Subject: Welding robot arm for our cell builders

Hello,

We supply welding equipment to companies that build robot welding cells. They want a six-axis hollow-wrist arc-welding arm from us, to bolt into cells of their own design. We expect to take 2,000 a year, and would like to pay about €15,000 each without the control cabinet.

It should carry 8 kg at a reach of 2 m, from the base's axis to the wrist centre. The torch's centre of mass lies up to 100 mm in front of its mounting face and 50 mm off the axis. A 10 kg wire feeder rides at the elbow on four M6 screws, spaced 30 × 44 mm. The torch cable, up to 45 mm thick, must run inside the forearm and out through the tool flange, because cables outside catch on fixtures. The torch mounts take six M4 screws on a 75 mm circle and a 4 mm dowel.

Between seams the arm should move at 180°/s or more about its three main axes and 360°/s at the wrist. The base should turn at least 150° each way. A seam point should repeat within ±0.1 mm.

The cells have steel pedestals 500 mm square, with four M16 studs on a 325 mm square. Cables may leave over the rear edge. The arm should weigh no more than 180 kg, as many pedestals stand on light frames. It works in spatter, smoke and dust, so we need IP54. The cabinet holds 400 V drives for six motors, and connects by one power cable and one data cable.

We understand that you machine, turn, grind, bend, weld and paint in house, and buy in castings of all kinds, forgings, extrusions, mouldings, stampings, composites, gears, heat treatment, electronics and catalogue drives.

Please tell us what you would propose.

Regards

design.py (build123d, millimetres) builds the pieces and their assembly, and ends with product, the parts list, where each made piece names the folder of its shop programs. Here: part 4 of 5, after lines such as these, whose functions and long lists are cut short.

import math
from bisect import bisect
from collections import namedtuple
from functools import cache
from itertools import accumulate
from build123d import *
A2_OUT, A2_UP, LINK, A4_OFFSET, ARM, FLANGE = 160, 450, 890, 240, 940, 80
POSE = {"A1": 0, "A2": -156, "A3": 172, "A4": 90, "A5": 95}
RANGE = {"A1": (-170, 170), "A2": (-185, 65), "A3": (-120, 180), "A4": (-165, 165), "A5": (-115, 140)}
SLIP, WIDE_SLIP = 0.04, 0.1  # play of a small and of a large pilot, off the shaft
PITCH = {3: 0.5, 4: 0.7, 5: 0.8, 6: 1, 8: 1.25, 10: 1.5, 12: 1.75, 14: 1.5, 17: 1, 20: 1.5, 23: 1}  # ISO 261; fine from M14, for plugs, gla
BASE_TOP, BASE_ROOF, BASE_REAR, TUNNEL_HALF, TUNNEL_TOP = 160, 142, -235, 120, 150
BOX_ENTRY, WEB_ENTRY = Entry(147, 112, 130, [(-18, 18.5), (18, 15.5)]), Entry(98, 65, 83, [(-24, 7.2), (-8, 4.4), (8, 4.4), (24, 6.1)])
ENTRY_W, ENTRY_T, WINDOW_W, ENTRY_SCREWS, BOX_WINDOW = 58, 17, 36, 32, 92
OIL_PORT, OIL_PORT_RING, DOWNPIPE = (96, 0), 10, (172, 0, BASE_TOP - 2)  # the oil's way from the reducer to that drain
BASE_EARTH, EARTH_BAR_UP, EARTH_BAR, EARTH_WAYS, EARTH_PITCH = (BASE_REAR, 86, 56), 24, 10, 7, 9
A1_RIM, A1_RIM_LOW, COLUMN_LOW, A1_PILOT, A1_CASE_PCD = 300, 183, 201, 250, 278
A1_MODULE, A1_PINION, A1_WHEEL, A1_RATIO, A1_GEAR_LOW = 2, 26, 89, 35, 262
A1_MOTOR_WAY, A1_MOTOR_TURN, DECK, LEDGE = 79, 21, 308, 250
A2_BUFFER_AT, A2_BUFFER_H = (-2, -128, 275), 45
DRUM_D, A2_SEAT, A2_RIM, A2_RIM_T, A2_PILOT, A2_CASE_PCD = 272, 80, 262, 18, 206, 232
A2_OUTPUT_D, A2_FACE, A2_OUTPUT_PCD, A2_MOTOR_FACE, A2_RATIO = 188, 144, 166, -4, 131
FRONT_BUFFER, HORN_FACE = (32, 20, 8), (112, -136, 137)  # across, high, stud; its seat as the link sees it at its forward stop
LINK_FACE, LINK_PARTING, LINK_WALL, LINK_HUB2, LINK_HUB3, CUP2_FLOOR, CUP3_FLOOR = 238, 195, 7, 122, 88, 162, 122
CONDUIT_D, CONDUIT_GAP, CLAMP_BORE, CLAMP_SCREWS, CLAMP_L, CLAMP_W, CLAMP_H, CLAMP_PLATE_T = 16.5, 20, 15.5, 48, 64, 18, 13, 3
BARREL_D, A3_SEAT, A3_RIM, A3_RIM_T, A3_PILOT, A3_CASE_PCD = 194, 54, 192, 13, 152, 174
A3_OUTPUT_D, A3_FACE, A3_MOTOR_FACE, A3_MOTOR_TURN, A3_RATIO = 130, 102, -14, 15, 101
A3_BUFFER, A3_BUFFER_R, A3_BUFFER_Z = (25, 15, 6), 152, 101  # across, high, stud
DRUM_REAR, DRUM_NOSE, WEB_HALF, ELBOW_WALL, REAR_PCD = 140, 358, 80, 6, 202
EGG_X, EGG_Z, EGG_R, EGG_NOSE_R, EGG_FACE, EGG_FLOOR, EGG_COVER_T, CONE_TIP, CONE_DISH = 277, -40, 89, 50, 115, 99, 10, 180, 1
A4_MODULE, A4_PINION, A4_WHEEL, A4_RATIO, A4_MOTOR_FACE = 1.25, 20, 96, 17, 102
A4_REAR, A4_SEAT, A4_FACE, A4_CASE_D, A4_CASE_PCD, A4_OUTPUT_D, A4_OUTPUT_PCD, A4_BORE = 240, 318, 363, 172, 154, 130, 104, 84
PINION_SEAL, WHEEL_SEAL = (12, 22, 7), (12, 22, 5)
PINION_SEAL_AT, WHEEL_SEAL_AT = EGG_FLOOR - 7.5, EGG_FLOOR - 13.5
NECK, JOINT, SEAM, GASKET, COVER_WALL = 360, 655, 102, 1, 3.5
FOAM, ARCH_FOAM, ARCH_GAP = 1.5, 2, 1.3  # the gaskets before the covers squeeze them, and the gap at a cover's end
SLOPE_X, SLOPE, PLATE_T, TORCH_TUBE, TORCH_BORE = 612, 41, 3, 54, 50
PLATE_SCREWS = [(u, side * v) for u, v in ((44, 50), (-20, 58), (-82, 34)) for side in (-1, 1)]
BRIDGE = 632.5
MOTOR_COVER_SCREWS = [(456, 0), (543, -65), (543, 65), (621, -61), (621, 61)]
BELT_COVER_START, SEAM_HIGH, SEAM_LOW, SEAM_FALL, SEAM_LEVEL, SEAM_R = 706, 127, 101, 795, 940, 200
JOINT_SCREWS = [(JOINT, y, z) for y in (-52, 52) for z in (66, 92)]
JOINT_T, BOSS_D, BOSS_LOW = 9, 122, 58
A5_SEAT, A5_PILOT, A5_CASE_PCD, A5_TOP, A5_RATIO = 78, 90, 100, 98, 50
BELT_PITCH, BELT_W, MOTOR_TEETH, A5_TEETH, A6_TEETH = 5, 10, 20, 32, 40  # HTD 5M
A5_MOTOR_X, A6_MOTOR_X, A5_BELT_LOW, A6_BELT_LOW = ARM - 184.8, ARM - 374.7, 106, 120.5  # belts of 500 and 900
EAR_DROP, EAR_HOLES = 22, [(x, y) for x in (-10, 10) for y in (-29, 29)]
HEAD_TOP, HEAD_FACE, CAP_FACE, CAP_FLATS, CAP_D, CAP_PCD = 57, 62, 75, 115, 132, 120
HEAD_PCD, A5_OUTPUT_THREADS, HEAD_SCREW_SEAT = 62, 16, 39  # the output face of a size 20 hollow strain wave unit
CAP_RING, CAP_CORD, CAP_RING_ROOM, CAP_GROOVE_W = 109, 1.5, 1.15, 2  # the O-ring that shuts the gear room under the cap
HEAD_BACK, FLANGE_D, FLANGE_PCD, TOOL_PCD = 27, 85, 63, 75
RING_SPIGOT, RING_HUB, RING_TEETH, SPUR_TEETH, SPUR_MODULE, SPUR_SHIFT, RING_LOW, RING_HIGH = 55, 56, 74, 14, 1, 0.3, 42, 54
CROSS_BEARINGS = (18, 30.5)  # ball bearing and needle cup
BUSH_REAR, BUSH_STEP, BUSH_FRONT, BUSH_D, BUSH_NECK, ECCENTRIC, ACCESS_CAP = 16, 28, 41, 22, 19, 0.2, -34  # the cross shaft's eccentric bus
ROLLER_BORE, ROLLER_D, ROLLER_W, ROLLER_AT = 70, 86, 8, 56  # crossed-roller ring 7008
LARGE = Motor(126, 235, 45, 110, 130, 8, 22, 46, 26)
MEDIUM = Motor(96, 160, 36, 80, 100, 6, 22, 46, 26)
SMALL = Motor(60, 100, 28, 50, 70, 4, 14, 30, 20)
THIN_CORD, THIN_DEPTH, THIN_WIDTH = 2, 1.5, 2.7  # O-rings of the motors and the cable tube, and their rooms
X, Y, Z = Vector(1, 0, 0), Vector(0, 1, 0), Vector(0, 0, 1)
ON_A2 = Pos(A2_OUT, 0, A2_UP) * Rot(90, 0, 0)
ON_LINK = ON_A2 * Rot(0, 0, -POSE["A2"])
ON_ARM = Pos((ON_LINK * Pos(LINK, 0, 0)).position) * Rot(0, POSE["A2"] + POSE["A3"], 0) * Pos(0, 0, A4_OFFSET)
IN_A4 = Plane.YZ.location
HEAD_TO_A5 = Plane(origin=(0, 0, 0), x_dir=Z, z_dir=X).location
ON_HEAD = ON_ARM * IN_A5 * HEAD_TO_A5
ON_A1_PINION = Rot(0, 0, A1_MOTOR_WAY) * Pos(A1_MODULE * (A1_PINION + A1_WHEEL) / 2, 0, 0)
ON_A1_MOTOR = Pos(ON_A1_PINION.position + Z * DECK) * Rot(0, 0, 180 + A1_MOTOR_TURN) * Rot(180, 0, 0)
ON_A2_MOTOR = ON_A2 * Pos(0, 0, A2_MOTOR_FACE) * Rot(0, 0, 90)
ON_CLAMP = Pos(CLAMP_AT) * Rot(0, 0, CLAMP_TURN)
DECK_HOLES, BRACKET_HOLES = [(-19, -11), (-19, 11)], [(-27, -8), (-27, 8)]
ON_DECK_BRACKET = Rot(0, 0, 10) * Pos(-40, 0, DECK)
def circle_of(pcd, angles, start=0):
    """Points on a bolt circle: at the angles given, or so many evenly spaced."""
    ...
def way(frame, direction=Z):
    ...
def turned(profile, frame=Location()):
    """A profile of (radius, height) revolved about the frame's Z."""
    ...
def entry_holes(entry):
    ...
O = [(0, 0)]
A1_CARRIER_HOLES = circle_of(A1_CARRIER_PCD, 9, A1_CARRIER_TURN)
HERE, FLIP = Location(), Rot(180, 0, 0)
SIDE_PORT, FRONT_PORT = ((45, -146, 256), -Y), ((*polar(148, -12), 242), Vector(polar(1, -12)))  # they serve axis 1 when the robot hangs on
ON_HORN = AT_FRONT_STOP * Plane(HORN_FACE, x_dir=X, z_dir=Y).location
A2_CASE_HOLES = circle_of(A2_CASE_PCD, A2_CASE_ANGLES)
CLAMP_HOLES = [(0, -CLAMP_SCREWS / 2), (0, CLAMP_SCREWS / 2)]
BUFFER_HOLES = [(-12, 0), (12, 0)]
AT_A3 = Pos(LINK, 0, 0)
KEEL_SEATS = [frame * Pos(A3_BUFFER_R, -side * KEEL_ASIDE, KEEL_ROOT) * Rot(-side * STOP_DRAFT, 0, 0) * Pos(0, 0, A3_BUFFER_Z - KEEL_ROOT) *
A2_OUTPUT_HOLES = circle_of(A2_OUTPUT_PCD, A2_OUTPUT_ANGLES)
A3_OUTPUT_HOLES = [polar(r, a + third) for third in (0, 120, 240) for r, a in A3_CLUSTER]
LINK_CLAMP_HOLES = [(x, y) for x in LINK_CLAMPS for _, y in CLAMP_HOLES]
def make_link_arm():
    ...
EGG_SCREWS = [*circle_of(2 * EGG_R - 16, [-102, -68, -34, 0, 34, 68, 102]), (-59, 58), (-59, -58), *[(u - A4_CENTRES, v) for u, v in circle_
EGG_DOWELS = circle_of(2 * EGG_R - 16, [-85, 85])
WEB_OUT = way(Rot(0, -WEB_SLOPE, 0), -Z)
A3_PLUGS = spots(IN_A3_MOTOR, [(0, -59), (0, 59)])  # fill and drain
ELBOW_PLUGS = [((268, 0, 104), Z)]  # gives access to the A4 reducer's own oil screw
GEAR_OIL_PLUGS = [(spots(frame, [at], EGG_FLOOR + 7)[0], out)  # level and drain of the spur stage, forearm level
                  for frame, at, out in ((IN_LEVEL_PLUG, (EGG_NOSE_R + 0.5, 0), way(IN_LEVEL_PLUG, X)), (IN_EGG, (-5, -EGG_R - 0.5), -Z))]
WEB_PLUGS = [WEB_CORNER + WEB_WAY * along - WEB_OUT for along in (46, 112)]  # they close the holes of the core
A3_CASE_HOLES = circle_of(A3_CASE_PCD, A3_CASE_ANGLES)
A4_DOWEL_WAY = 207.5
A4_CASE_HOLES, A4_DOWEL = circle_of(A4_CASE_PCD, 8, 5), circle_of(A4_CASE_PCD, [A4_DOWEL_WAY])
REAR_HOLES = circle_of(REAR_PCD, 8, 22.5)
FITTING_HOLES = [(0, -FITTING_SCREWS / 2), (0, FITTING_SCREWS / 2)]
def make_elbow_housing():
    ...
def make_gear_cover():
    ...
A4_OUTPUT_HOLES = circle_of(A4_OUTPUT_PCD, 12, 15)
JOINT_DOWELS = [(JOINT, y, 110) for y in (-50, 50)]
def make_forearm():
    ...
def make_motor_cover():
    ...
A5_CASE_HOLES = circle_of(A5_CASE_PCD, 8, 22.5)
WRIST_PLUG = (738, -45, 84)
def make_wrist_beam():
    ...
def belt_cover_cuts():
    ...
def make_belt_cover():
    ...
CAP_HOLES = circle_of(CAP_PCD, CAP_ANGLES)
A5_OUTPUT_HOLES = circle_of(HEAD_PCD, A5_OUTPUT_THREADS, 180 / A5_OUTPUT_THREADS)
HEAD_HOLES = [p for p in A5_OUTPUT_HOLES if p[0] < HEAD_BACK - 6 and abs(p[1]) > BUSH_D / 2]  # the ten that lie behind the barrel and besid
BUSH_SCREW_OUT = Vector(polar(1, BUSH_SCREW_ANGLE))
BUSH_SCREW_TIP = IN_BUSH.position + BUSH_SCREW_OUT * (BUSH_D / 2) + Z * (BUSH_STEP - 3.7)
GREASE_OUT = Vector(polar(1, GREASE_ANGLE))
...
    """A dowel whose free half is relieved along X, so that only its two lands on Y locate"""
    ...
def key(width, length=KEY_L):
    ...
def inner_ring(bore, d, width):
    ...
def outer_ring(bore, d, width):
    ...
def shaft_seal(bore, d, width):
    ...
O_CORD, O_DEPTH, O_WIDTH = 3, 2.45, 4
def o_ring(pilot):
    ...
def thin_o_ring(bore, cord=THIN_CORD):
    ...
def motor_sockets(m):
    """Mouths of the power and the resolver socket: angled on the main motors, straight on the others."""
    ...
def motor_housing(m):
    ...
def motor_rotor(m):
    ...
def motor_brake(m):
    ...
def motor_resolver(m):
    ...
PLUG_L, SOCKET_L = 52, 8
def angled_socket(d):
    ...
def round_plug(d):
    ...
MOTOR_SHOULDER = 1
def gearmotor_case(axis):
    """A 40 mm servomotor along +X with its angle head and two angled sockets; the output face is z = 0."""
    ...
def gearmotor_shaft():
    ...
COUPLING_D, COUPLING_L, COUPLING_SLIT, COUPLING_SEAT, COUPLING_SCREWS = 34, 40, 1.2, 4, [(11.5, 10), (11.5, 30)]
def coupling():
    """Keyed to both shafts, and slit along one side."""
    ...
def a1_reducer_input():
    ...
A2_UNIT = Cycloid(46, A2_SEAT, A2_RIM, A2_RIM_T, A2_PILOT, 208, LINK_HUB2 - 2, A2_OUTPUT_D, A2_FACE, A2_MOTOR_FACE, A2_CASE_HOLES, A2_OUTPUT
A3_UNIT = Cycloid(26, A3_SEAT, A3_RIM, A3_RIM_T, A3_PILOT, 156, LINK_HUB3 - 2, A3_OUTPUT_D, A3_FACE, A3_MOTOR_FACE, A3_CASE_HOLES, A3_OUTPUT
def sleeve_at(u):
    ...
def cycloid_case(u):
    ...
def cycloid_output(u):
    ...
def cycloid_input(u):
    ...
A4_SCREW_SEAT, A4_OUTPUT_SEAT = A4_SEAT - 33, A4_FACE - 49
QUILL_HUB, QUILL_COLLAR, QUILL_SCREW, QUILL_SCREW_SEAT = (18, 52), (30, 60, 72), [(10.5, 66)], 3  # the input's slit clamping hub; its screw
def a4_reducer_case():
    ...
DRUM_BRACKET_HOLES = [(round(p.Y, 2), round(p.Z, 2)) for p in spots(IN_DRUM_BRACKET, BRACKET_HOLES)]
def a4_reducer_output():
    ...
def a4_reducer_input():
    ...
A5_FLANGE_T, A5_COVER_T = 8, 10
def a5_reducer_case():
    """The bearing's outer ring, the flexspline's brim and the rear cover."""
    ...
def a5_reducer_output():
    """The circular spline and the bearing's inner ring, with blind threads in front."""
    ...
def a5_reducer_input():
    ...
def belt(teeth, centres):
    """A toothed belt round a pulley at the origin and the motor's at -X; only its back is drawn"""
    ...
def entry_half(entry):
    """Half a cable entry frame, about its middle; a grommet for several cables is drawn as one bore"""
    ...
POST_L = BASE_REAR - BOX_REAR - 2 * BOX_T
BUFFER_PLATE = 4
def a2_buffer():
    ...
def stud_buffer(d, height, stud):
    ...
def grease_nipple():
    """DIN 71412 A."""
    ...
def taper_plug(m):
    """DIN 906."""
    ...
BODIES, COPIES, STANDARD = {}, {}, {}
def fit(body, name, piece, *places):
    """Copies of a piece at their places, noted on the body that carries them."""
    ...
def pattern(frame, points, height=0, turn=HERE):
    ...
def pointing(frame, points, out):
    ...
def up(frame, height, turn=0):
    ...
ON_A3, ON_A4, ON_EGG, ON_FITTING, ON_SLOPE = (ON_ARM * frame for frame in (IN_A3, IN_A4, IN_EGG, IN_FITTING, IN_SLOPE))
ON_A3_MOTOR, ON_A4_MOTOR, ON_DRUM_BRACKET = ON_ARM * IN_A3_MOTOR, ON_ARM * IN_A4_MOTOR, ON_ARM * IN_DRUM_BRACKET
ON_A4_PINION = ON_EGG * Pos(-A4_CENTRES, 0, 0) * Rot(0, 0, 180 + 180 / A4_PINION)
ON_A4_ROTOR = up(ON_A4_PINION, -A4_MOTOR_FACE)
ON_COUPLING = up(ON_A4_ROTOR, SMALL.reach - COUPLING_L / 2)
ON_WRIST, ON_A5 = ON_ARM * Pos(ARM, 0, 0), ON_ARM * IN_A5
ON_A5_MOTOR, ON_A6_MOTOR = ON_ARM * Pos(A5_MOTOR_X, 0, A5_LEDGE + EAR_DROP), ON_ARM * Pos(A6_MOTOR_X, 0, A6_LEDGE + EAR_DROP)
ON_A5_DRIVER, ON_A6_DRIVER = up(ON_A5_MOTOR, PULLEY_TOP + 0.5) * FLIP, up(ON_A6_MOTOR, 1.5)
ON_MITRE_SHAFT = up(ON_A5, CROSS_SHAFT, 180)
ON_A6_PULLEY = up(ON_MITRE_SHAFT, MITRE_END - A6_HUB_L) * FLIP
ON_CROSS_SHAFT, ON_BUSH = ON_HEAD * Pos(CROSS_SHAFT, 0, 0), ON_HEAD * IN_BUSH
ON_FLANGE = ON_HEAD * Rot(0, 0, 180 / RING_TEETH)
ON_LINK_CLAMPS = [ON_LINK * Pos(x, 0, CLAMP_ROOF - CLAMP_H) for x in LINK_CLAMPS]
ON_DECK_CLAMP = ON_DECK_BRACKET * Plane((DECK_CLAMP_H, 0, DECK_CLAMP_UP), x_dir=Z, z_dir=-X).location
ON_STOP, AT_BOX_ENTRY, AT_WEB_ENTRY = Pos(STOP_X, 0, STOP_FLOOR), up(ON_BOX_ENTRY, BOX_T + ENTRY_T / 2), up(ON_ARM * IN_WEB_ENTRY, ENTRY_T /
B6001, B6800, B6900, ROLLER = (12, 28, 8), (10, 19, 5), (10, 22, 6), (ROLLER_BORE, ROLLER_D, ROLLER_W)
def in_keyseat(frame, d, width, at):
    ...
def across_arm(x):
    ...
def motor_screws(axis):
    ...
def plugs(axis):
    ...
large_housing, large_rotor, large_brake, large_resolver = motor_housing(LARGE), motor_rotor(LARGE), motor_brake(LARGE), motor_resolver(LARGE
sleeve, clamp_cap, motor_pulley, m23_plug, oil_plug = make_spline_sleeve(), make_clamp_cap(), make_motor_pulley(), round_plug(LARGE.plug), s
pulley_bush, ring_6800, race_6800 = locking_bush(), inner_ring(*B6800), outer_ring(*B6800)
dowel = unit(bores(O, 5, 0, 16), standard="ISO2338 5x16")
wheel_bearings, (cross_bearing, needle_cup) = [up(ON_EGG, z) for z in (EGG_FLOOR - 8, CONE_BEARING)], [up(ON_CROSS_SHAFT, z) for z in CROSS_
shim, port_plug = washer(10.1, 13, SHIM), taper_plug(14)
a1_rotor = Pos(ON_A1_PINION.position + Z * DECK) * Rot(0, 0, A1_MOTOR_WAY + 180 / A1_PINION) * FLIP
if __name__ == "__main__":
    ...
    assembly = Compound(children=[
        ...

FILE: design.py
        *fit("column", "Base plug", oil_plug, *pointing(HERE, SIDE_PORT[:1], SIDE_PORT[1])),  # Base plug
        *fit("column", "Drain plug", port_plug, *pointing(HERE, FRONT_PORT[:1], FRONT_PORT[1])),  # Drain plug
        *fit("column", "Main motor O-ring", thin_o_ring(LARGE.pilot), up(ON_A1_MOTOR, THIN_DEPTH / 2), up(ON_A2_MOTOR, THIN_DEPTH / 2)),  # Main motor O-ring
        *fit("column", "Main motor", large_housing, ON_A1_MOTOR, ON_A2_MOTOR),  # Main motor
        *fit("column", "Main motor brake", large_brake, ON_A1_MOTOR, ON_A2_MOTOR),  # Main motor brake
        *fit("column", "Main motor resolver", large_resolver, ON_A1_MOTOR, ON_A2_MOTOR),  # Main motor resolver
        *fit("column", "Main motor socket", angled_socket(LARGE.plug), *plugs("A1"), *plugs("A2")),  # Main motor socket
        *fit("column", "Main motor screw", cap_screw(8, 25), *motor_screws("A1"), *motor_screws("A2")),  # Main motor screw
        *fit("column", "M23 plug", m23_plug, *plugs("A1"), *plugs("A2")),  # M23 plug
        *fit("column", "A2 reducer case", cycloid_case(A2_UNIT), ON_A2),  # A2 reducer case
        *fit("column", "A2 O-ring", o_ring(A2_PILOT), up(ON_A2, A2_SEAT - 10)),  # A2 O-ring
        *fit("column", "A2 case screw", cap_screw(10, 35), *pattern(ON_A2, A2_CASE_HOLES, A2_SEAT + A2_RIM_T)),  # A2 case screw
        *fit("column", "A2 buffer", a2_buffer(), Pos(A2_BUFFER_AT)),  # A2 buffer
        *fit("column", "A2 buffer screw", cap_screw(6, 16), *pattern(Pos(A2_BUFFER_AT), BUFFER_HOLES, BUFFER_PLATE)),  # A2 buffer screw
        *fit("column", "A2 front buffer", stud_buffer(*FRONT_BUFFER), ON_HORN),  # A2 front buffer
        *fit("column", "Deck bracket", make_deck_bracket(), ON_DECK_BRACKET),  # Deck bracket
        *fit("column", "Bracket screw", cap_screw(5, 12), *pattern(ON_DECK_BRACKET, DECK_HOLES, DECK_T)),  # Bracket screw
        *fit("column", "Deck clamp", make_deck_clamp(), ON_DECK_CLAMP, ON_DECK_CLAMP * Rot(0, 180, 0)),  # Deck clamp
        *fit("column", "Deck clamp screw", cap_screw(6, 55), *pattern(ON_DECK_CLAMP, DECK_CLAMP_HOLES, DECK_CLAMP_H + DECK_T)),  # Deck clamp screw
        *fit("column", "Clamp washer", washer(6.4, 12, 1.6, "ISO7089 M6"), *pattern(ON_DECK_CLAMP, DECK_CLAMP_HOLES, -DECK_CLAMP_H, FLIP)),  # Clamp washer
        *fit("column", "Deck clamp nut", nut(6), *pattern(ON_DECK_CLAMP, DECK_CLAMP_HOLES, -DECK_CLAMP_H - 1.6, FLIP)),  # Deck clamp nut
        *fit("column", "Clamp cap", clamp_cap, up(ON_CLAMP, CLAMP_H) * FLIP, up(ON_CLAMP, CLAMP_H)),  # Clamp cap
        *fit("column", "Clamp plate", make_clamp_plate(), up(ON_CLAMP, 2 * CLAMP_H)),  # Clamp plate
        *fit("column", "Clamp screw", cap_screw(6, 40), *pattern(ON_CLAMP, CLAMP_HOLES, 2 * CLAMP_H + CLAMP_PLATE_T)),  # Clamp screw
        *fit("A1 centre gear", "A1 reducer input", a1_reducer_input(), up(HERE, 0, A1_MOTOR_WAY)),  # A1 reducer input
        *fit("A1 centre gear", "A1 centre gear", make_a1_centre_gear(), up(HERE, A1_GEAR_LOW, A1_MOTOR_WAY)),  # A1 centre gear
        *fit("A1 centre gear", "Centre gear screw", cap_screw(6, 20), *pattern(up(HERE, 0, A1_MOTOR_WAY), A1_INPUT_HOLES, A1_GEAR_LOW + 9)),  # Centre gear screw
        *fit("A1 rotor", "Main motor rotor", large_rotor, a1_rotor),  # Main motor rotor
        *fit("A1 rotor", "A1 pinion", make_a1_pinion(), up(a1_rotor, LARGE.reach - SPLINE_L)),  # A1 pinion
        *fit("A1 rotor", "Pinion washer", washer(8.4, 30, END_WASHER_T), up(a1_rotor, LARGE.reach + 0.5)),  # Pinion washer
        *fit("A1 rotor", "Pinion screw", cap_screw(8, 22), up(a1_rotor, LARGE.reach + 0.5 + END_WASHER_T)),  # Pinion screw
        *fit("A2 rotor", "Main motor rotor", large_rotor, ON_A2_MOTOR),  # Main motor rotor
        *fit("A2 rotor", "Spline sleeve", sleeve, up(ON_A2, sleeve_at(A2_UNIT))),  # Spline sleeve
        *fit("A2 rotor", "A2 reducer input", cycloid_input(A2_UNIT), ON_A2),  # A2 reducer input

        *fit("link", "Link arm", make_link_arm(), ON_LINK),  # Link arm
        *fit("link", "A2 reducer output", cycloid_output(A2_UNIT), ON_LINK),  # A2 reducer output
        *fit("link", "A2 output screw", cap_screw(10, 35), *pattern(ON_LINK, A2_OUTPUT_HOLES, CUP2_FLOOR)),  # A2 output screw
        *fit("link", "A3 reducer output", cycloid_output(A3_UNIT), ON_LINK * AT_A3),  # A3 reducer output
        *fit("link", "A3 output screw", cap_screw(8, 35), *pattern(ON_LINK * AT_A3, A3_OUTPUT_HOLES, CUP3_FLOOR)),  # A3 output screw
        *fit("link", "A3 buffer", stud_buffer(*A3_BUFFER), *[ON_LINK * frame for frame in KEEL_SEATS]),  # A3 buffer
        *fit("link", "Clamp cap", clamp_cap, *ON_LINK_CLAMPS),  # Clamp cap
        *fit("link", "Clamp saddle", make_clamp_saddle(), *[frame * FLIP for frame in ON_LINK_CLAMPS]),  # Clamp saddle
        *fit("link", "Link clamp screw", cap_screw(6, 35), *pattern(ON_LINK, LINK_CLAMP_HOLES, LINK_FACE - 7)),  # Link clamp screw

        *fit("elbow", "Elbow housing", make_elbow_housing(), ON_ARM),  # Elbow housing
        *fit("elbow", "A3 reducer case", cycloid_case(A3_UNIT), ON_A3),  # A3 reducer case
        *fit("elbow", "A3 O-ring", o_ring(A3_PILOT), up(ON_A3, A3_SEAT - 10)),  # A3 O-ring
        *fit("elbow", "A3 case screw", cap_screw(8, 30), *pattern(ON_A3, A3_CASE_HOLES, A3_SEAT + A3_RIM_T)),  # A3 case screw
        *fit("elbow", "A3 motor", motor_housing(MEDIUM), ON_A3_MOTOR),  # A3 motor
        *fit("elbow", "A3 motor brake", motor_brake(MEDIUM), ON_A3_MOTOR),  # A3 motor brake
        *fit("elbow", "A3 motor resolver", motor_resolver(MEDIUM), ON_A3_MOTOR),  # A3 motor resolver
        *fit("elbow", "A3 motor screw", cap_screw(6, 22), *motor_screws("A3")),  # A3 motor screw
        *fit("elbow", "M23 plug", m23_plug, *plugs("A3")),  # M23 plug
        *fit("elbow", "A4 motor", motor_housing(SMALL), ON_A4_MOTOR),  # A4 motor
        *fit("elbow", "A4 motor brake", motor_brake(SMALL), ON_A4_MOTOR),  # A4 motor brake
        *fit("elbow", "A4 motor resolver", motor_resolver(SMALL), ON_A4_MOTOR),  # A4 motor resolver
        *fit("elbow", "A4 motor screw", cap_screw(4, 20), *motor_screws("A4")),  # A4 motor screw
        *fit("elbow", "M17 plug", round_plug(SMALL.plug), *plugs("A4")),  # M17 plug
        *fit("elbow", "A4 reducer case", a4_reducer_case(), ON_A4),  # A4 reducer case
        *fit("elbow", "A4 case screw", cap_screw(6, 45), *pattern(ON_A4, A4_CASE_HOLES, A4_SCREW_SEAT, FLIP)),  # A4 case screw
        *fit("elbow", "A4 output seal", shaft_seal(A4_OUTPUT_D - SLIP, 150, 10), up(ON_A4, DRUM_NOSE - 10)),  # A4 output seal
        *fit("elbow", "Gear cover", make_gear_cover(), up(ON_EGG, EGG_FACE)),  # Gear cover
        *fit("elbow", "Gear cover screw", cap_screw(5, 20), *pattern(ON_EGG, EGG_SCREWS, EGG_FACE + EGG_COVER_T - 0.5)),  # Gear cover screw
        *fit("elbow", "Dowel", dowel, *pattern(ON_EGG, EGG_DOWELS[:1], EGG_FACE - 8)),  # Dowel
        *fit("elbow", "Diamond pin", diamond_pin(), *pattern(ON_EGG, EGG_DOWELS[1:], EGG_FACE - 8, Rot(0, 0, 90)), *pattern(ON_A4, A4_DOWEL, A4_SEAT + 8, Rot(0, 0, A4_DOWEL_WAY) * FLIP)),  # Diamond pin
        *fit("elbow", "Pinion seal", shaft_seal(*PINION_SEAL), up(ON_A4_PINION, PINION_SEAL_AT + PINION_SEAL[2]) * FLIP),  # Pinion seal
        *fit("elbow", "Wheel shaft seal", shaft_seal(*WHEEL_SEAL), up(ON_EGG, WHEEL_SEAL_AT + WHEEL_SEAL[2]) * FLIP),  # Wheel shaft seal
        *fit("elbow", "Gear oil plug", taper_plug(8), *[pointing(ON_ARM, [at], out)[0] for at, out in GEAR_OIL_PLUGS]),  # Gear oil plug
        *fit("elbow", "Bearing 6001 outer", outer_ring(*B6001), *wheel_bearings),  # Bearing 6001 outer
        *fit("elbow", "Bearing 6800 outer", race_6800, up(ON_A4_PINION, EGG_FACE + 1)),  # Bearing 6800 outer
        *fit("elbow", "Rear cover", make_rear_cover(), up(ON_A4, DRUM_REAR - REAR_COVER_T)),  # Rear cover
        *fit("elbow", "Rear cover screw", button_screw(5, 12), *pattern(ON_A4, REAR_HOLES, DRUM_REAR - REAR_COVER_T, FLIP)),  # Rear cover screw
        *fit("elbow", "Tube bush", make_tube_bush(), up(ON_A4, DRUM_REAR - REAR_COVER_T)),  # Tube bush
        *fit("elbow", "Bush washer", washer(4.3, 9, 0.8, "ISO7089 M4"), *pattern(ON_A4, BUSH_HOLES, DRUM_REAR - REAR_COVER_T - BUSH_FLANGE, FLIP)),  # Bush washer
        *fit("elbow", "Bush screw", button_screw(4, 12), *pattern(ON_A4, BUSH_HOLES, DRUM_REAR - REAR_COVER_T - BUSH_FLANGE - 0.8, FLIP)),  # Bush screw
        *fit("elbow", "Conduit fitting", make_conduit_fitting(), ON_FITTING),  # Conduit fitting
        *fit("elbow", "Fitting screw", cap_screw(6, 20), *pattern(ON_FITTING, FITTING_HOLES, FITTING_EAR)),  # Fitting screw
        *fit("elbow", "Web entry frame", entry_half(WEB_ENTRY), AT_WEB_ENTRY, AT_WEB_ENTRY * FLIP),  # Web entry frame
        *fit("elbow", "Entry screw", cap_screw(5, 30), *pattern(AT_WEB_ENTRY, entry_holes(WEB_ENTRY), ENTRY_T / 2)),  # Entry screw
        *fit("elbow", "Oil plug", oil_plug, *pointing(ON_ARM, [ELBOW_PLUGS[0][0]], Z), *pointing(ON_ARM, WEB_PLUGS, WEB_OUT), *pointing(ON_ARM, A3_PLUGS, Y)),  # Oil plug
        *fit("elbow", "A3 motor O-ring", thin_o_ring(MEDIUM.pilot), up(ON_A3_MOTOR, THIN_DEPTH / 2)),  # A3 motor O-ring
        *fit("elbow", "Cable bracket", make_cable_bracket(), ON_DRUM_BRACKET),  # Cable bracket
        *fit("elbow", "Bracket screw", cap_screw(5, 12), *pattern(ON_DRUM_BRACKET, BRACKET_HOLES, BRACKET_T)),  # Bracket screw
        *fit("A3 rotor", "A3 motor rotor", motor_rotor(MEDIUM), ON_A3_MOTOR),  # A3 motor rotor
        *fit("A3 rotor", "Spline sleeve", sleeve, up(ON_A3, sleeve_at(A3_UNIT), A3_MOTOR_TURN)),  # Spline sleeve
        *fit("A3 rotor", "A3 reducer input", cycloid_input(A3_UNIT), up(ON_A3, 0, A3_MOTOR_TURN)),  # A3 reducer input
        *fit("A4 rotor", "A4 motor rotor", motor_rotor(SMALL), ON_A4_ROTOR),  # A4 motor rotor
        *fit("A4 rotor", "A4 coupling", coupling(), ON_COUPLING),  # A4 coupling
        *fit("A4 rotor", "Coupling screw", cap_screw(4, 12), *pattern(ON_COUPLING * IN_A4, COUPLING_SCREWS, COUPLING_SEAT)),  # Coupling screw
        *fit("A4 rotor", "A4 drive shaft", make_a4_drive_shaft(), ON_A4_PINION),  # A4 drive shaft
        *fit("A4 rotor", "A4 pinion", make_a4_pinion(), up(ON_A4_PINION, A4_GEAR_LOW - 1)),  # A4 pinion
        *fit("A4 rotor", "Pinion key", key(PINION_KEY), *[in_keyseat(ON_A4_PINION, DRIVE_SHAFT_D, PINION_KEY, at) for at in DRIVE_SHAFT_KEYS]),  # Pinion key
        *fit("A4 rotor", "Bearing 6800 inner", ring_6800, up(ON_A4_PINION, EGG_FACE + 1)),  # Bearing 6800 inner
        *fit("A4 wheel", "A4 wheel shaft", make_a4_wheel_shaft(), ON_EGG),  # A4 wheel shaft
        *fit("A4 wheel", "A4 wheel", make_a4_wheel(), up(ON_EGG, A4_GEAR_LOW)),  # A4 wheel
        *fit("A4 wheel", "Wheel key", key(WHEEL_KEY), in_keyseat(ON_EGG, 14, WHEEL_KEY, WHEEL_KEY_AT)),  # Wheel key
        *fit("A4 wheel", "Bearing 6001 inner", inner_ring(*B6001), *wheel_bearings),  # Bearing 6001 inner
        *fit("A4 wheel", "A4 reducer input", a4_reducer_input(), ON_EGG),  # A4 reducer input
        *fit("A4 wheel", "A4 hub screw", cap_screw(5, 12), *pattern(ON_EGG * IN_A4, QUILL_SCREW, -QUILL_SCREW_SEAT, FLIP)),  # A4 hub screw

        *fit("forearm", "Forearm", make_forearm(), ON_ARM),  # Forearm
        *fit("forearm", "A4 reducer output", a4_reducer_output(), ON_A4),  # A4 reducer output
        *fit("forearm", "A4 output screw", cap_screw(6, 60), *pattern(ON_A4, A4_OUTPUT_HOLES, A4_OUTPUT_SEAT, FLIP)),  # A4 output screw
        *fit("forearm", "Cable liner", make_cable_liner(), ON_A4),  # Cable liner
        *fit("forearm", "Torch tube", make_torch_tube(), ON_ARM),  # Torch tube
        *fit("forearm", "Torch plate", make_torch_plate(), ON_SLOPE),  # Torch plate
        *fit("forearm", "Plate screw", button_screw(4, 10), *pattern(ON_SLOPE, PLATE_SCREWS, PLATE_T)),  # Plate screw
        *fit("forearm", "Motor cover", make_motor_cover(), ON_ARM),  # Motor cover
        *fit("forearm", "Motor cover gasket", make_motor_cover_gasket(), ON_ARM),  # Motor cover gasket
        *fit("forearm", "Wrist beam", make_wrist_beam(), ON_ARM),  # Wrist beam
        *fit("forearm", "Wrist screw", cap_screw(8, 22), *pointing(ON_ARM * Pos(JOINT_T, 0, 0), JOINT_SCREWS, X)),  # Wrist screw
        *fit("forearm", "Dowel", dowel, *pointing(ON_ARM * Pos(-8, 0, 0), JOINT_DOWELS[:1], X)),  # Dowel
        *fit("forearm", "Diamond pin", diamond_pin(), up(ON_ARM * Plane(JOINT_DOWELS[1], x_dir=Y, z_dir=X).location, -8)),  # Diamond pin
        *fit("forearm", "Wrist plug", screw_plug(8, 4), *pointing(ON_ARM, [WRIST_PLUG], -Y)),  # Wrist plug
        *fit("forearm", "Belt cover", make_belt_cover(), ON_ARM),  # Belt cover
        *fit("forearm", "Belt cover gasket", make_belt_cover_gasket(), ON_ARM),  # Belt cover gasket
        *fit("forearm", "Motor arch gasket", make_motor_arch_gasket(), across_arm(BRIDGE)),  # Motor arch gasket
        *fit("forearm", "Belt arch gasket", make_belt_arch_gasket(), across_arm(BELT_COVER_START + ARCH_FOAM)),  # Belt arch gasket
        *fit("forearm", "Cover screw", cap_screw(4, 12), *pattern(ON_ARM, MOTOR_COVER_SCREWS, SEAM + GASKET + 3), *pointing(ON_ARM, belt_cover_cuts()[0].at, Z)),  # Cover screw
        *fit("forearm", "A5 motor", gearmotor_case("A5"), ON_A5_MOTOR),  # A5 motor
        *fit("forearm", "A6 motor", gearmotor_case("A6"), ON_A6_MOTOR),  # A6 motor
        *fit("forearm", "Wrist motor washer", washer(4.3, 9, 0.8, "ISO7089 M4"), *pattern(ON_A5_MOTOR, EAR_HOLES, 4 - EAR_DROP), *pattern(ON_A6_MOTOR, EAR_HOLES, 4 - EAR_DROP)),  # Wrist motor washer
        *fit("forearm", "Wrist motor screw", cap_screw(4, 12), *pattern(ON_A5_MOTOR, EAR_HOLES, 4.8 - EAR_DROP), *pattern(ON_A6_MOTOR, EAR_HOLES, 4.8 - EAR_DROP)),  # Wrist motor screw
        *fit("forearm", "A5 belt", belt(A5_TEETH, ARM - A5_MOTOR_X), up(ON_WRIST, A5_BELT_LOW + 0.25)),  # A5 belt
        *fit("forearm", "A6 belt", belt(A6_TEETH, ARM - A6_MOTOR_X), up(ON_WRIST, A6_BELT_LOW)),  # A6 belt

        *fit("forearm", "A5 reducer case", a5_reducer_case(), ON_WRIST),  # A5 reducer case
        *fit("forearm", "A5 O-ring", o_ring(A5_PILOT), up(ON_WRIST, A5_SEAT - 9)),  # A5 O-ring
        *fit("forearm", "A5 case screw", cap_screw(4, 16), *pattern(ON_WRIST, A5_CASE_HOLES, A5_SEAT + A5_FLANGE_T)),  # A5 case screw
        *fit("A5 rotor", "A5 motor shaft", gearmotor_shaft(), ON_A5_MOTOR),  # A5 motor shaft
        *fit("A5 rotor", "Motor pulley", motor_pulley, ON_A5_DRIVER),  # Motor pulley
        *fit("A5 rotor", "Locking bush", pulley_bush, up(ON_A5_MOTOR, MOTOR_SHOULDER)),  # Locking bush
        *fit("A6 rotor", "A6 motor shaft", gearmotor_shaft(), ON_A6_MOTOR),  # A6 motor shaft
        *fit("A6 rotor", "Motor pulley", motor_pulley, ON_A6_DRIVER),  # Motor pulley
        *fit("A6 rotor", "Locking bush", pulley_bush, up(ON_A6_MOTOR, MOTOR_SHOULDER)),  # Locking bush
        *fit("A5 input", "A5 wave generator", a5_reducer_input(), ON_WRIST),  # A5 wave generator
        *fit("A5 input", "A5 pulley", make_a5_pulley(), up(ON_WRIST, A5_PULLEY_LOW)),  # A5 pulley
        *fit("A5 input", "A5 pulley screw", cap_screw(3, 12), *pattern(ON_WRIST, A5_INPUT_HOLES, A5_PULLEY_LOW + PULLEY_TOP - 3.5)),  # A5 pulley screw
        *fit("A5 input", "Bearing 6800 outer", race_6800, up(ON_WRIST, A5_PULLEY_LOW + PULLEY_TOP - 5)),  # Bearing 6800 outer
        *fit("A6 mitre shaft", "A6 mitre shaft", make_a6_mitre_shaft(), ON_MITRE_SHAFT),  # A6 mitre shaft
        *fit("A6 mitre shaft", "A6 pulley", make_a6_pulley(), ON_A6_PULLEY),  # A6 pulley
        *fit("A6 mitre shaft", "Locking bush", pulley_bush, up(ON_MITRE_SHAFT, MITRE_END - LOCK_L)),  # Locking bush
        *fit("A6 mitre shaft", "Bearing 6800 inner", ring_6800, up(ON_WRIST, A5_PULLEY_LOW + PULLEY_TOP - 5)),  # Bearing 6800 inner
        *fit("A6 mitre shaft", "Bearing 6900 inner", inner_ring(*B6900), up(ON_MITRE_SHAFT, CROSS_BEARINGS[0])),  # Bearing 6900 inner
        *fit("A6 mitre shaft", "Mitre shim", shim, up(ON_MITRE_SHAFT, MITRE_BACK)),  # Mitre shim

        *fit("head", "Head", make_head(), ON_HEAD),  # Head
        *fit("head", "A5 reducer output", a5_reducer_output(), ON_A5),  # A5 reducer output
        *fit("head", "Head screw", cap_screw(3, 25), *pattern(ON_HEAD * HEAD_TO_A5, HEAD_HOLES, HEAD_SCREW_SEAT, FLIP)),  # Head screw
        *fit("head", "Bearing carrier", make_bearing_carrier(), ON_A5),  # Bearing carrier
        *fit("head", "Bearing 6900 outer", outer_ring(*B6900), up(ON_MITRE_SHAFT, CROSS_BEARINGS[0])),  # Bearing 6900 outer
        *fit("head", "Bearing 6800 outer", race_6800, cross_bearing),  # Bearing 6800 outer
        *fit("head", "Needle cup", unit(turned(blank(12 + PRESS, 16, 0, 10, 0.3))), needle_cup),  # Needle cup
        *fit("head", "Eccentric bush", make_eccentric_bush(), ON_BUSH),  # Eccentric bush
        *fit("head", "Bush set screw", set_screw(4, 10), *pointing(ON_HEAD, [BUSH_SCREW_TIP + BUSH_SCREW_OUT * (10 - SLIP / 4)], BUSH_SCREW_OUT)),  # Bush set screw
        *fit("head", "Sealing cap", unit(bores(O, BUSH_D, 0, 4), bores(O, BUSH_D - 3, 1.5, 4)), up(ON_BUSH, ACCESS_CAP)),  # Sealing cap
        *fit("head", "A6 roller bearing outer", outer_ring(*ROLLER), up(ON_HEAD, ROLLER_AT)),  # A6 roller bearing outer
        *fit("head", "Bearing cap", make_bearing_cap(), ON_HEAD),  # Bearing cap
        *fit("head", "Cap O-ring", thin_o_ring(CAP_RING, CAP_CORD), up(ON_HEAD, HEAD_FACE + CAP_RING_ROOM / 2)),  # Cap O-ring
        *fit("head", "Cap screw", cap_screw(3, 16), *pattern(ON_HEAD, CAP_HOLES, CAP_FACE - 3)),  # Cap screw
        *fit("head", "Flange seal", shaft_seal(*CAP_SEAL), up(ON_HEAD, CAP_FACE - 6.5)),  # Flange seal
        *fit("head", "Ring gear seal", shaft_seal(RING_HUB, RING_HUB + 9, 6), up(ON_HEAD, HEAD_BACK + 9) * FLIP),  # Ring gear seal
        *fit("head", "Grease nipple", grease_nipple(), *pointing(ON_HEAD, [GREASE_AT], GREASE_OUT)),  # Grease nipple
        *fit("A6 pinion", "A6 pinion shaft", make_a6_pinion_shaft(), ON_CROSS_SHAFT),  # A6 pinion shaft
        *fit("A6 pinion", "A6 mitre gear", make_a6_mitre_gear(), ON_CROSS_SHAFT),  # A6 mitre gear
        *fit("A6 pinion", "Mitre shim", shim, up(ON_CROSS_SHAFT, MITRE_BACK)),  # Mitre shim
        *fit("A6 pinion", "Mitre washer", washer(4.3, 12, 1), up(ON_CROSS_SHAFT, BEVEL_NOSE[1] - 1)),  # Mitre washer
        *fit("A6 pinion", "Mitre screw", cap_screw(4, 10), up(ON_CROSS_SHAFT, BEVEL_NOSE[1] - 1) * FLIP),  # Mitre screw
        *fit("A6 pinion", "Bearing 6800 inner", ring_6800, cross_bearing),  # Bearing 6800 inner
        *fit("flange", "Tool flange", make_tool_flange(), ON_FLANGE),  # Tool flange
        *fit("flange", "A6 ring gear", make_a6_ring_gear(), ON_FLANGE),  # A6 ring gear
        *fit("flange", "A6 roller bearing inner", inner_ring(*ROLLER), up(ON_HEAD, ROLLER_AT)),  # A6 roller bearing inner
        *fit("flange", "Flange screw", cap_screw(3, 20), *pattern(ON_FLANGE, FLANGE_HOLES, FLANGE - 10)),  # Flange screw
    ])

    # ============================================================ Pieces
    ORANGE, BLACK, BLACKENED, GEAR_STEEL, ALLOY, CAST, SHEET = "#f0500f paint", "black paint", "blackened steel", "case-hardening steel 16MnCr5", "aluminium 6061-T6", "aluminium A356", "steel DC01"

    def xyz(point):
        return [round(c, 4) for c in Vector(point)]

    def made(material, finish, *names):
        return {name: {"folder": name.lower().replace(" ", "_"), "material": material, "finish": finish} for name in names}

    def bought(article, *parts):
        """The parts of one bought unit: name, grams, finish and threads."""
        return {name: {"bought": article, "grams": grams, "finish": finish, **({"threads": rest[0]} if rest else {})} for name, grams, finish, *rest in parts}

    def rubber(name, article, grams, compound="rubber NBR"):
        return {name: {"bought": article, "grams": grams, "material": compound, "finish": "black rubber"}}

    def servo(name, m, rating, grams):
        sockets = [{"male": True, "d": m.plug - 3, "pitch": 1, "from": xyz(mouth.position), "to": xyz(up(mouth, SOCKET_L).position)} for mouth in motor_sockets(m)]
        case = [(name, 0.656 * grams, BLACK), (name + " socket", 0.007 * grams, "nickel", threads(O, m.plug - 3, 0, SOCKET_L, True))] if m is LARGE else [(name, 0.67 * grams, BLACK, sockets)]
        return bought(f"AC servomotor {m.side} square, {rating}, with 24 V brake, resolver and winding thermistor", *case, (name + " brake", 0.05 * grams, "steel"), (name + " resolver", 0.03 * grams, "steel"),
                      (name + " rotor", 0.25 * grams, "steel", threads(O, 8, m.reach, m.reach - 20) if m.shaft == LARGE.shaft else []))

    def cycloidal(axis, u, rating, case, output):
        return bought(f"cycloidal reducer with main bearings, {rating}", (axis + " reducer case", case, ORANGE), (axis + " reducer input", 300, "steel"),
                      (axis + " reducer output", output, "steel", threads(u.output_holes, u.screw, u.face, u.face - 22)))

    # Screws are of class 10.9; set screws and all screws on moving links go in with thread locker.
    # The A356 castings that carry load are treated to T6. On them M10 is tightened to 40 N m and M8 to 20 N m, which puts under 230 MPa below the heads.
    for name in ("A1 case screw", "Lug screw", "A2 case screw", "A2 output screw", "A3 case screw", "A3 output screw", "Gear cover screw", "Rear cover screw"):
        STANDARD[name]["finish"] = ORANGE
    for name in ("Cover screw", "Plate screw", "Wrist screw", "Main motor screw", "A3 motor screw", "A4 motor screw", "Clamp screw"):
        STANDARD[name]["finish"] = BLACKENED
    for name in ("Link clamp screw", "Guard screw", "Fitting screw", "Anchor nut", "Anchor washer", "Earth stud", "Earth nut", "Earth washer"):
        STANDARD[name]["finish"] = "zinc steel"
    pieces = {
        **made("ductile iron", BLACK, "Base"),
        **made("ductile iron", ORANGE, "Column"),
        **made(CAST, ORANGE, "Link arm", "Elbow housing", "Gear cover", "Forearm", "Motor cover", "Wrist beam", "Belt cover", "Head"),
        **made(GEAR_STEEL, "steel", "A1 centre gear", "A1 pinion", "A4 wheel", "A4 pinion", "A6 mitre gear", "A6 mitre shaft", "A6 pinion shaft", "A6 ring gear"),
        **made("alloy steel 42CrMo4", "steel", "Spline sleeve"),
        **made("alloy steel 42CrMo4", BLACKENED, "Stop dog"),
        **made("steel C45", "steel", "A4 wheel shaft", "A4 drive shaft", "Eccentric bush", "Bearing carrier"),
        **made("steel C45", "zinc steel", "Cable tube"),
        **made("steel C45", BLACKENED, "Tool flange", "Bearing cap"),
        **made(ALLOY, "aluminium", "A5 pulley", "A6 pulley", "Clamp saddle"),
        **made("aluminium 7075-T6", "aluminium", "Motor pulley"),  # its thin hub bears the locking bush's 55 MPa
        **made(ALLOY, ORANGE, "Rear cover", "Torch tube", "Torch plate"),
        **made(ALLOY, BLACK, "Conduit fitting"),
        **made("mild steel S235", ORANGE, "Stop lug"),
        **made(SHEET, BLACK, "Base guard", "Base cover", "Connector box", "Box lid", "Cable bracket", "Deck bracket", "Clamp plate"),
        **made("acetal (POM)", "black plastic", "Clamp cap", "Deck clamp", "Tube bush", "Cable liner"),
        **made("foam", "black rubber", "Motor cover gasket", "Belt cover gasket", "Motor arch gasket", "Belt arch gasket"),
        **made("FR4", "green plastic", "Resolver board", "Memory board"),
        **STANDARD,
        **servo("Main motor", LARGE, "400 V 2.4 kW 9 N m", 10000),
        **servo("A3 motor", MEDIUM, "400 V 1.2 kW 4 N m", 4800),
        **servo("A4 motor", SMALL, "400 V 400 W 0.8 N m", 1700),
        **bought("AC servomotor 40 square, 400 V 200 W 0.45 N m, with 24 V brake, resolver, winding thermistor, sealed M17 and M12 sockets and 1:1 angle head", ("A5 motor", 900, BLACK), ("A5 motor shaft", 30, "steel")),
        **bought("AC servomotor 40 square, 400 V 200 W 0.45 N m, with 24 V brake, resolver, winding thermistor, sealed M17 and M12 sockets and 5:1 angle head", ("A6 motor", 950, BLACK), ("A6 motor shaft", 30, "steel")),
        **bought(f"hollow cycloidal reducer with main bearings, {A1_RATIO}:1, 980 N m", ("A1 reducer case", 8000, ORANGE),
                 ("A1 reducer carrier", 10500, "steel", threads(A1_CARRIER_HOLES, 12, BASE_TOP, BASE_TOP + 26)), ("A1 reducer input", 2500, "steel", threads(A1_INPUT_HOLES, 6, A1_GEAR_LOW, A1_GEAR_LOW - 14))),
        **cycloidal("A2", A2_UNIT, f"{A2_RATIO}:1, 1200 N m", 5000, 12000),
        **cycloidal("A3", A3_UNIT, f"{A3_RATIO}:1, 410 N m", 2800, 4700),
        **bought(f"hollow right-angle hypoid reducer with crossed-roller bearing and a clamping hub on a bellows at its input, {A4_RATIO}:1, 60 N m", ("A4 reducer case", 2600, "aluminium", threads(DRUM_BRACKET_HOLES, 5, A4_REAR, A4_REAR + 12)),
                 ("A4 reducer output", 3800, "steel"), ("A4 reducer input", 60, "steel", [{"male": False, "d": 5, "pitch": PITCH[5], "from": [COUPLING_SLIT / 2, *at], "to": [11, *at]} for at in QUILL_SCREW])),
        **bought(f"hollow strain wave reducer size 20 with crossed-roller bearing, {A5_RATIO}:1, 25 N m", ("A5 reducer case", 500, "steel"),
                 ("A5 reducer output", 650, "steel", threads(A5_OUTPUT_HOLES, 3, HEAD_TOP, HEAD_TOP + 9)),
                 ("A5 wave generator", 180, "steel", threads(A5_INPUT_HOLES, 3, A5_PULLEY_LOW + 1.5, A5_PULLEY_LOW - 6.5))),
        **bought("crossed-roller bearing 70 x 86 x 8", ("A6 roller bearing inner", 45, "steel"), ("A6 roller bearing outer", 65, "steel")),
        **{f"Bearing {size} {race}": {"bought": f"BEARING {size}"} for size in (6001, 6800, 6900) for race in ("inner", "outer")},  # 6800 and 6900 are sealed and greased for life (2RS)
        **bought("drawn cup needle bearing HK 1210, 12 x 16 x 10", ("Needle cup", 4.6, "steel")),
        **bought(f"shim set 10 x 13, {SHIM} nominal, in steps of 0.02", ("Mitre shim", 0.2, "steel")),
        **bought("washer ISO 7093 4.3 x 12 x 1, 300 HV", ("Mitre washer", 0.8, "steel")),
        **bought(f"slit clamp coupling {COUPLING_D} x {COUPLING_L}, bores 14 and 10 with keyways",
                 ("A4 coupling", 80, "aluminium", [{"male": False, "d": 4, "pitch": PITCH[4], "from": [-COUPLING_SLIT / 2, *at], "to": [-12, *at]} for at in COUPLING_SCREWS])),
        **bought("diamond locating pin, hardened, press shank 5.03 x 8, head 4.98 x 8", ("Diamond pin", 2, "steel")),
        **bought("parallel key DIN 6885 A 3 x 3 x 10", ("Pinion key", 0.6, "steel")),
        **bought(f"keyless locking bush {LOCK_BORE} x {LOCK_D} x {LOCK_L} with four clamping screws, 19 N m", ("Locking bush", 22, "steel")),
        **bought("parallel key DIN 6885 A 4 x 4 x 10", ("Wheel key", 1, "steel")),
        **bought(f"shaft end washer 8.4 x 30 x {END_WASHER_T}, 300 HV", ("Pinion washer", 31, "steel")),
        **bought("screw plug DIN 908 M14 x 1.5 with its seal", ("Base plug", 19, "zinc steel", threads(O, 14, 0, -12, True))),
        **bought("taper plug DIN 906 M14 x 1.5, sealant-coated", ("Drain plug", 8, "zinc steel", threads(O, 14, -1, -9, True))),
        **bought("screw plug DIN 908 M14 x 1.5 with its seal, painted", ("Oil plug", 19, ORANGE, threads(O, 14, 0, -12, True))),
        **bought("screw plug M8", ("Wrist plug", 4, ORANGE, threads(O, 8, 0, -4, True))),
        **bought("grease nipple M5, straight", ("Grease nipple", 3, "zinc steel", threads(O, 5, 0, -5.5, True))),
        **bought("headless plug M8, sealant-coated", ("Gear oil plug", 2.5, "zinc steel", threads(O, 8, -1, -9, True))),
        **bought(f"hexagon spacer M6 x {POST_L:g}, male and female", ("Box post", 80, "zinc steel", threads(O, 6, 0, -10, True) + threads(O, 6, POST_L, POST_L - 14))),
        **bought("heavy-duty connector size 16 B, 40 poles and a leading PE contact, 500 V 16 A", ("Motor socket", 110, "aluminium"), ("Motor socket insert", 120, "grey plastic"), ("Motor cable hood", 300, "aluminium")),
        **bought("panel socket M23, 12 poles", ("Data socket", 45, "nickel", threads(O, 20, 0, 8, True) + threads(O, 23, -7, -7 - SOCKET_L, True))),
        **bought("cable plug M23, 12 poles", ("Data plug", 90, "nickel", threads(O, 23, 0, SOCKET_L + 2))),
        **bought(f"brass earth bar, {EARTH_WAYS} ways to 10 mm2", ("Earth bar", 70, "brass")),
        **bought("screw-in membrane vent M6, IP67", ("Box vent", 4, "steel", threads(O, 6, 0, -7, True))),
        **bought("lock nut M20 x 1.5", ("Data socket nut", 8, "nickel", threads(O, 20, 0, 4))),
        **bought("cable plug M23", ("M23 plug", 90, "nickel", threads(O, 23, 0, SOCKET_L + 2))),
        **bought("cable plug M17", ("M17 plug", 50, "nickel", threads(O, 17, 0, SOCKET_L + 2))),
        **bought("half of a split EMC cable entry frame size 24 B, IP54, with conductive grommets", ("Box entry frame", 75, "black plastic")),
        **bought("half of a split cable entry frame size 10 B, IP54, with grommets", ("Web entry frame", 50, "black plastic")),
        **rubber("A5 belt", "toothed belt HTD 500-5M-10", 18, "rubber CR"),
        **rubber("A6 belt", "toothed belt HTD 900-5M-10, high-torque grade", 32, "rubber CR"),
        **rubber("A1 tube seal", "shaft seal 72 x 84 x 7", 14),
        **rubber("A4 output seal", "shaft seal 130 x 150 x 10", 55),
        **rubber("Pinion seal", "shaft seal 12 x 22 x 7", 4),
        **rubber("Wheel shaft seal", "shaft seal 12 x 22 x 5", 3),
        **rubber("Sealing cap", f"sealing cap EC {BUSH_D} x 4", 3),
        **rubber("Box seal", "edge seal for 1.5 sheet, EPDM sponge, 880 long", 4, "foam"),
        **{f"{name} O-ring": {"bought": f"ORING {bore:g}x{THIN_CORD}"} for name, bore in (("Tube", 2 * TUBE_GROOVE[0][0]), ("Oil port", OIL_PORT_RING), ("Main motor", LARGE.pilot), ("A3 motor", MEDIUM.pilot))},
        **rubber("Flange seal", "shaft seal 85 x 95 x 6", 10),
        "Cap O-ring": {"bought": f"ORING {CAP_RING}x{CAP_CORD}"},
        **rubber("Ring gear seal", "shaft seal 56 x 65 x 6", 7),
        **{f"{axis} O-ring": {"bought": f"ORING {pilot - 2 * O_DEPTH:g}x{O_CORD}"} for axis, pilot in (("A1", A1_PILOT), ("A2", A2_PILOT), ("A3", A3_PILOT), ("A5", A5_PILOT))},
        **bought("buffer block 47 x 22 x 55, polyurethane 92 Shore A", ("A1 buffer", 65, "black plastic")),
        **bought(f"stop buffer 46 x 26 x {A2_BUFFER_H}, polyurethane on a steel plate", ("A2 buffer", 85, "black plastic")),
        **{name: piece for label, grams, finish, (d, h, m) in (("A2 front buffer", 38, "#f0500f plastic", FRONT_BUFFER), ("A3 buffer", 18, "black plastic", A3_BUFFER))
           for name, piece in bought(f"stop buffer {d} x {h}, polyurethane, with a stud M{m}", (label, grams, finish, threads(O, m, 0, -2 * m, True))).items()},
    }

    # ============================================================ Joints and gearing
    def hinge(name, on, moves, frame, sense=1):
        travel = {"range": [end - POSE[name] for end in RANGE[name]]} if name in RANGE else {}
        return {"name": name, "type": "hinge", "on": on, "moves": moves, "at": xyz(frame.position), "axis": list(way(frame) * sense), **travel}

    def geared(follows, drive, ratio, follower, driver, **more):
        return {"follows": follows, "drive": drive, "ratio": ratio, "between": [follower + "-1", driver + "-1"], **more}

    # The wrist motors are sold with their angle heads; "A5 rotor" and "A6 rotor" are the output shafts of these
    joints = [hinge("A1", "base", "column", up(HERE, COLUMN_LOW)), hinge("A2", "column", "link", up(ON_A2, A2_SEAT), -1), hinge("A3", "link", "elbow", up(ON_A3, A3_SEAT), -1),
              hinge("A4", "elbow", "forearm", up(ON_A4, A4_SEAT), -1), hinge("A5", "forearm", "head", up(ON_WRIST, A5_SEAT), -1), hinge("A6", "head", "flange", up(ON_HEAD, ROLLER_AT)),
              *[hinge(body, on, body, frame) for body, on, frame in (
                  ("A1 centre gear", "column", up(HERE, A1_GEAR_LOW)), ("A1 rotor", "column", up(ON_A1_PINION, DECK)), ("A2 rotor", "column", ON_A2_MOTOR), ("A3 rotor", "elbow", ON_A3_MOTOR),
                  ("A4 wheel", "elbow", up(ON_EGG, EGG_FLOOR)), ("A4 rotor", "elbow", ON_A4_MOTOR), ("A5 input", "forearm", up(ON_WRIST, A5_TOP)), ("A5 rotor", "forearm", ON_A5_MOTOR),
                  ("A6 pinion", "head", up(ON_CROSS_SHAFT, RING_LOW)), ("A6 mitre shaft", "head", up(ON_WRIST, A5_TOP)), ("A6 rotor", "forearm", ON_A6_MOTOR))]]
    couples = [geared("A1 centre gear", "A1", -A1_RATIO, "A1 reducer input", "A1 reducer case", unit=True),
               geared("A1 rotor", "A1 centre gear", -A1_WHEEL / A1_PINION, "A1 pinion", "A1 centre gear"),
               geared("A2 rotor", "A2", A2_RATIO, "A2 reducer input", "A2 reducer output", unit=True),
               geared("A3 rotor", "A3", A3_RATIO, "A3 reducer input", "A3 reducer output", unit=True),
               geared("A4 wheel", "A4", A4_RATIO, "A4 reducer input", "A4 reducer output", unit=True),
               geared("A4 rotor", "A4 wheel", -A4_WHEEL / A4_PINION, "A4 pinion", "A4 wheel"),
               geared("A5 input", "A5", A5_RATIO, "A5 wave generator", "A5 reducer output", unit=True),
               {"follows": "A5 rotor", "drive": "A5 input", "between": ["Motor pulley-1", "A5 pulley-1"], "belt": "A5 belt-1"},
               geared("A6 pinion", "A6", -RING_TEETH / SPUR_TEETH, "A6 pinion shaft", "A6 ring gear"),
               geared("A6 mitre shaft", "A6 pinion", -1, "A6 mitre shaft", "A6 mitre gear"),
               {"follows": "A6 rotor", "drive": "A6 mitre shaft", "between": ["Motor pulley-2", "A6 pulley-1"], "belt": "A6 belt-1"}]
    # Overall ratios 120, 131, 101, 82, 80 and 53; rated torques allow for 20 to 50% of loss, and the motors give up to 2.8 times as much for seconds.
    drives = [{"joint": joint, "by": by, "rated": rated, "peak": peak, "speed": speed, "brake": True} for joint, by, rated, peak, speed in (
        ("A1", ["Main motor-1", "Main motor rotor-1"], 860, 2200, 220), ("A2", ["Main motor-2", "Main motor rotor-2"], 940, 2400, 210), ("A3", ["A3 motor-1", "A3 motor rotor-1"], 320, 900, 270),
        ("A4", ["A4 motor-1", "A4 motor rotor-1"], 45, 120, 430), ("A5", ["A5 motor-1", "A5 motor shaft-1"], 18, 50, 430), ("A6", ["A6 motor-1", "A6 motor shaft-1"], 12, 32, 630))]
    drives[-1]["with"] = "A5"

    # Bearing and gear seats and the diamond pins are drawn with their interference. Seals and m6 dowels are oversize as sold, and the standoffs clinch themselves; these are drawn at nominal size
    joins = [*[[a, b, "press"] for a, b in (
        ("A1 tube seal-1", "Column-1"), ("A4 output seal-1", "Elbow housing-1"), ("A4 pinion-1", "A4 drive shaft-1"), ("Flange seal-1", "Bearing cap-1"), ("Ring gear seal-1", "Head-1"),
        ("Dowel-1", "Elbow housing-1"), ("Diamond pin-1", "Elbow housing-1"), ("Diamond pin-2", "Elbow housing-1"), ("Dowel-2", "Forearm-1"), ("Diamond pin-3", "Forearm-1"), ("A4 wheel-1", "A4 wheel shaft-1"),
        ("Bearing 6001 inner-1", "A4 wheel shaft-1"), ("Bearing 6001 inner-2", "A4 wheel shaft-1"), ("Bearing 6800 inner-1", "A4 drive shaft-1"), ("Bearing 6900 inner-1", "A6 mitre shaft-1"),
        ("Bearing 6800 inner-3", "A6 pinion shaft-1"), ("Bearing 6800 outer-3", "Eccentric bush-1"), ("Needle cup-1", "Eccentric bush-1"), ("Sealing cap-1", "Head-1"),
        ("A6 roller bearing inner-1", "Tool flange-1"), ("A6 roller bearing outer-1", "Head-1"), ("Pinion seal-1", "Elbow housing-1"), ("Wheel shaft seal-1", "Elbow housing-1"),
        *[(post, "Connector box-1") for post in COPIES["Board standoff"]])],
        ["Torch tube-1", "Torch plate-1", "weld"], ["Cable liner-1", "A4 reducer output-1", "snap"],
        ["A4 coupling-1", "A4 motor rotor-1", "clamp"], ["A4 coupling-1", "A4 drive shaft-1", "clamp"], ["A4 reducer input-1", "A4 wheel shaft-1", "clamp"],
        *[[bush, other, "press"] for bush, pair in zip(COPIES["Locking bush"], (("A5 motor shaft-1", "Motor pulley-1"), ("A6 motor shaft-1", "Motor pulley-2"), ("A6 mitre shaft-1", "A6 pulley-1"))) for other in pair],
        ["Bearing 6800 inner-2", "A6 mitre shaft-1", "glue"], ["Bearing carrier-1", "A5 reducer output-1", "glue"],  # retaining compound
        ["Motor arch gasket-1", "Forearm-1", "glue"], ["Belt arch gasket-1", "Wrist beam-1", "glue"]]  # self-adhesive

    # ============================================================ Order of assembly
    def put(names, side=None, travel=60, **more):
        """One step; a piece's name stands for all its copies."""
        copies = [copy for name in names.split(", ") for copy in COPIES.get(name, [name])]
        return {"put": copies, **({"from": list(side), "travel": travel} if side else {}), **more}

    def group(name, side, travel, *steps):
        return [{"group": name, "steps": list(steps)}, put("@" + name, side, travel)]

    def some(name, *numbers):
        return ", ".join(f"{name}-{n}" for n in numbers)

    def whole(motor, n=1):
        return ", ".join([f"{motor}{part}-{n}" for part in ("", " brake", " resolver", " rotor")] + COPIES.get(motor + " socket", [])[2 * n - 2:2 * n])

    def races(size, n=1):
        return f"Bearing {size} inner-{n}, Bearing {size} outer-{n}"

    AHEAD, ABOVE, FRONT, ALONG = way(ON_ARM, X), way(ON_ARM), way(ON_HEAD), way(ON_LINK, X)

    def link_clamp(n, sink, slide):
        """Its halves are laid round the cables in the nearer cup, slid along them to their nest, and drawn shut from outside."""
        return [{"group": f"link clamp {n}", "steps": [put(f"Clamp saddle-{n}"), put(f"Clamp cap-{n + 2}", -Y)]},
                put(f"@link clamp {n}", path=[list(Y * sink), list(ALONG * slide), list(Y * -80)]), put(some("Link clamp screw", 2 * n - 1, 2 * n), -Y)]

    # The robot is built on an open stand, which leaves the base's underside free until the cables are in.
    shoulder = [
        put("Base"), *group("cable tube", Z, 60, put("Cable tube"), put("Tube O-ring", Z, 150)), put("A1 buffer", Z), put("Stop dog", Z), put(some("Base plug", 1, 2), X), put("Drain plug-1, Oil port O-ring", Z),
        *group("column", Z, 200, put("Column"), put("A1 tube seal", -Z, 130), put(some("Oil plug", 1, 3), Z), put("Oil plug-2", Y), put("Base plug-3", -Y), put("Drain plug-2", FRONT_PORT[1]),
               put("Main motor O-ring-1", Z), put("Main motor O-ring-2", Y), put("A2 front buffer", way(ON_HORN), 20),
               *group("A1 gearing", -Z, 120, put("A1 reducer case, A1 reducer carrier, A1 reducer input"), put("A1 O-ring", Z), put("A1 centre gear", Z), put("Centre gear screw", Z)),
               put("A1 case screw", -Z), put("Stop lug", -Z), put("Lug screw", -Z)),
        put("A1 carrier screw", -Z),
        *group("A1 motor", Z, 300, put(whole("Main motor")), put("A1 pinion", -Z), put("Pinion washer", -Z), put("Pinion screw", -Z)), put(some("Main motor screw", 1, 2, 3, 4), Z),
        *group("A2 gearing", -Y, 120, put("A2 reducer case, A2 reducer output, A2 reducer input"), put("A2 O-ring", Y)), put("A2 case screw", -Y),
        put("Spline sleeve-1", Y, 90), put(whole("Main motor", 2), Y, 120), put(some("Main motor screw", 5, 6, 7, 8), Y),
        put("A2 buffer, Deck bracket, Clamp cap-1", Z), put("Base guard", -X, 120), put("A2 buffer screw, Guard screw, " + some("Bracket screw", 1, 2), Z),
        put("Link arm", -Y), put("A2 output screw", -Y, 120), *[put(f"A3 buffer-{n}", way(ON_LINK * frame), 15) for n, frame in enumerate(KEEL_SEATS, 1)]]
    elbow = [
        put("Elbow housing"), put("A4 output seal", AHEAD), put("Pinion seal, Wheel shaft seal, Dowel-1, Diamond pin-1", -Y), put("Diamond pin-2", -AHEAD, 200),
        put("Gear oil plug-1", way(ON_ARM, GEAR_OIL_PLUGS[0][1])), put("Gear oil plug-2", -ABOVE), put("Oil plug-4", ABOVE), put(some("Oil plug", 5, 6), way(ON_ARM, WEB_OUT)),
        put("A3 motor O-ring, " + some("Oil plug", 7, 8), Y, 110),
        *group("A3 gearing", -Y, 100, put("A3 reducer case, A3 reducer output, A3 reducer input"), put("A3 O-ring", Y)), put("A3 case screw", -Y),
        put("Spline sleeve-2", Y, 160), put(whole("A3 motor"), Y, 140), put("A3 motor screw", Y, 110),
        put("A4 reducer case, A4 reducer output, A4 reducer input", -AHEAD, 240), put("A4 case screw", -AHEAD, 200),
        put("Forearm", AHEAD), put("A4 output screw", -AHEAD, 240), put("Cable liner", -AHEAD, 260), put("Cable bracket", -AHEAD, 120), put(some("Bracket screw", 3, 4), -AHEAD, 120),
        *group("A4 pinion", -Y, 220, put("A4 drive shaft"), put("Pinion key-1", way(ON_A4_PINION, X), 10), put("A4 pinion", -Y), put(races(6800), -Y)), put("Pinion key-2", way(ON_A4_PINION, X), 10),
        *group("A4 motor", Y, 100, put(whole("A4 motor")), put("A4 coupling", -Y), put("Coupling screw-1", way(ON_COUPLING, X), 20)),
        *[put(f"A4 motor screw-{n}", path=[list(Y * 45), list(way(ON_A4_MOTOR, Vector(out))), list(Y * 110)]) for n, out in enumerate(circle_of(50, 4, 45), 1)],
        put("Coupling screw-2", way(ON_COUPLING, X), 20),
        *group("A4 wheel", -Y, 90, put("A4 wheel shaft"), put("Wheel key", AHEAD, 10), put("A4 wheel", Y, 70), put(races(6001), Y), put(races(6001, 2), -Y)),
        put("Gear cover", -Y, 80), put("Gear cover screw", -Y), put("A4 hub screw", -AHEAD, 150), put("Dowel-2, Diamond pin-3", AHEAD)]
    head = [
        put("Head"), put("Ring gear seal", FRONT), put("Grease nipple", way(ON_HEAD, GREASE_OUT)),
        *group("cross shaft", -FRONT, 120, put("Eccentric bush"), put("Needle cup", -FRONT), put("A6 pinion shaft", FRONT), put(races(6800, 3), -FRONT), put("Mitre shim-2", -FRONT)),
        put("A6 mitre gear", path=[list(FRONT * -12), list(ABOVE * 40)]), put("Mitre washer", -FRONT), put("Mitre screw", -FRONT, 80),
        *group("flange", FRONT, 60, put("Tool flange"), *group("bearing cap", -FRONT, 40, put("Bearing cap"), put("Flange seal", FRONT), put("Cap O-ring", -FRONT)),
               put("A6 roller bearing inner, A6 roller bearing outer", -FRONT), put("A6 ring gear", -FRONT), put("Flange screw", FRONT)), put("Cap screw", FRONT),
        put("Bush set screw", way(ON_HEAD, BUSH_SCREW_OUT), 30), put("Sealing cap", -FRONT)]
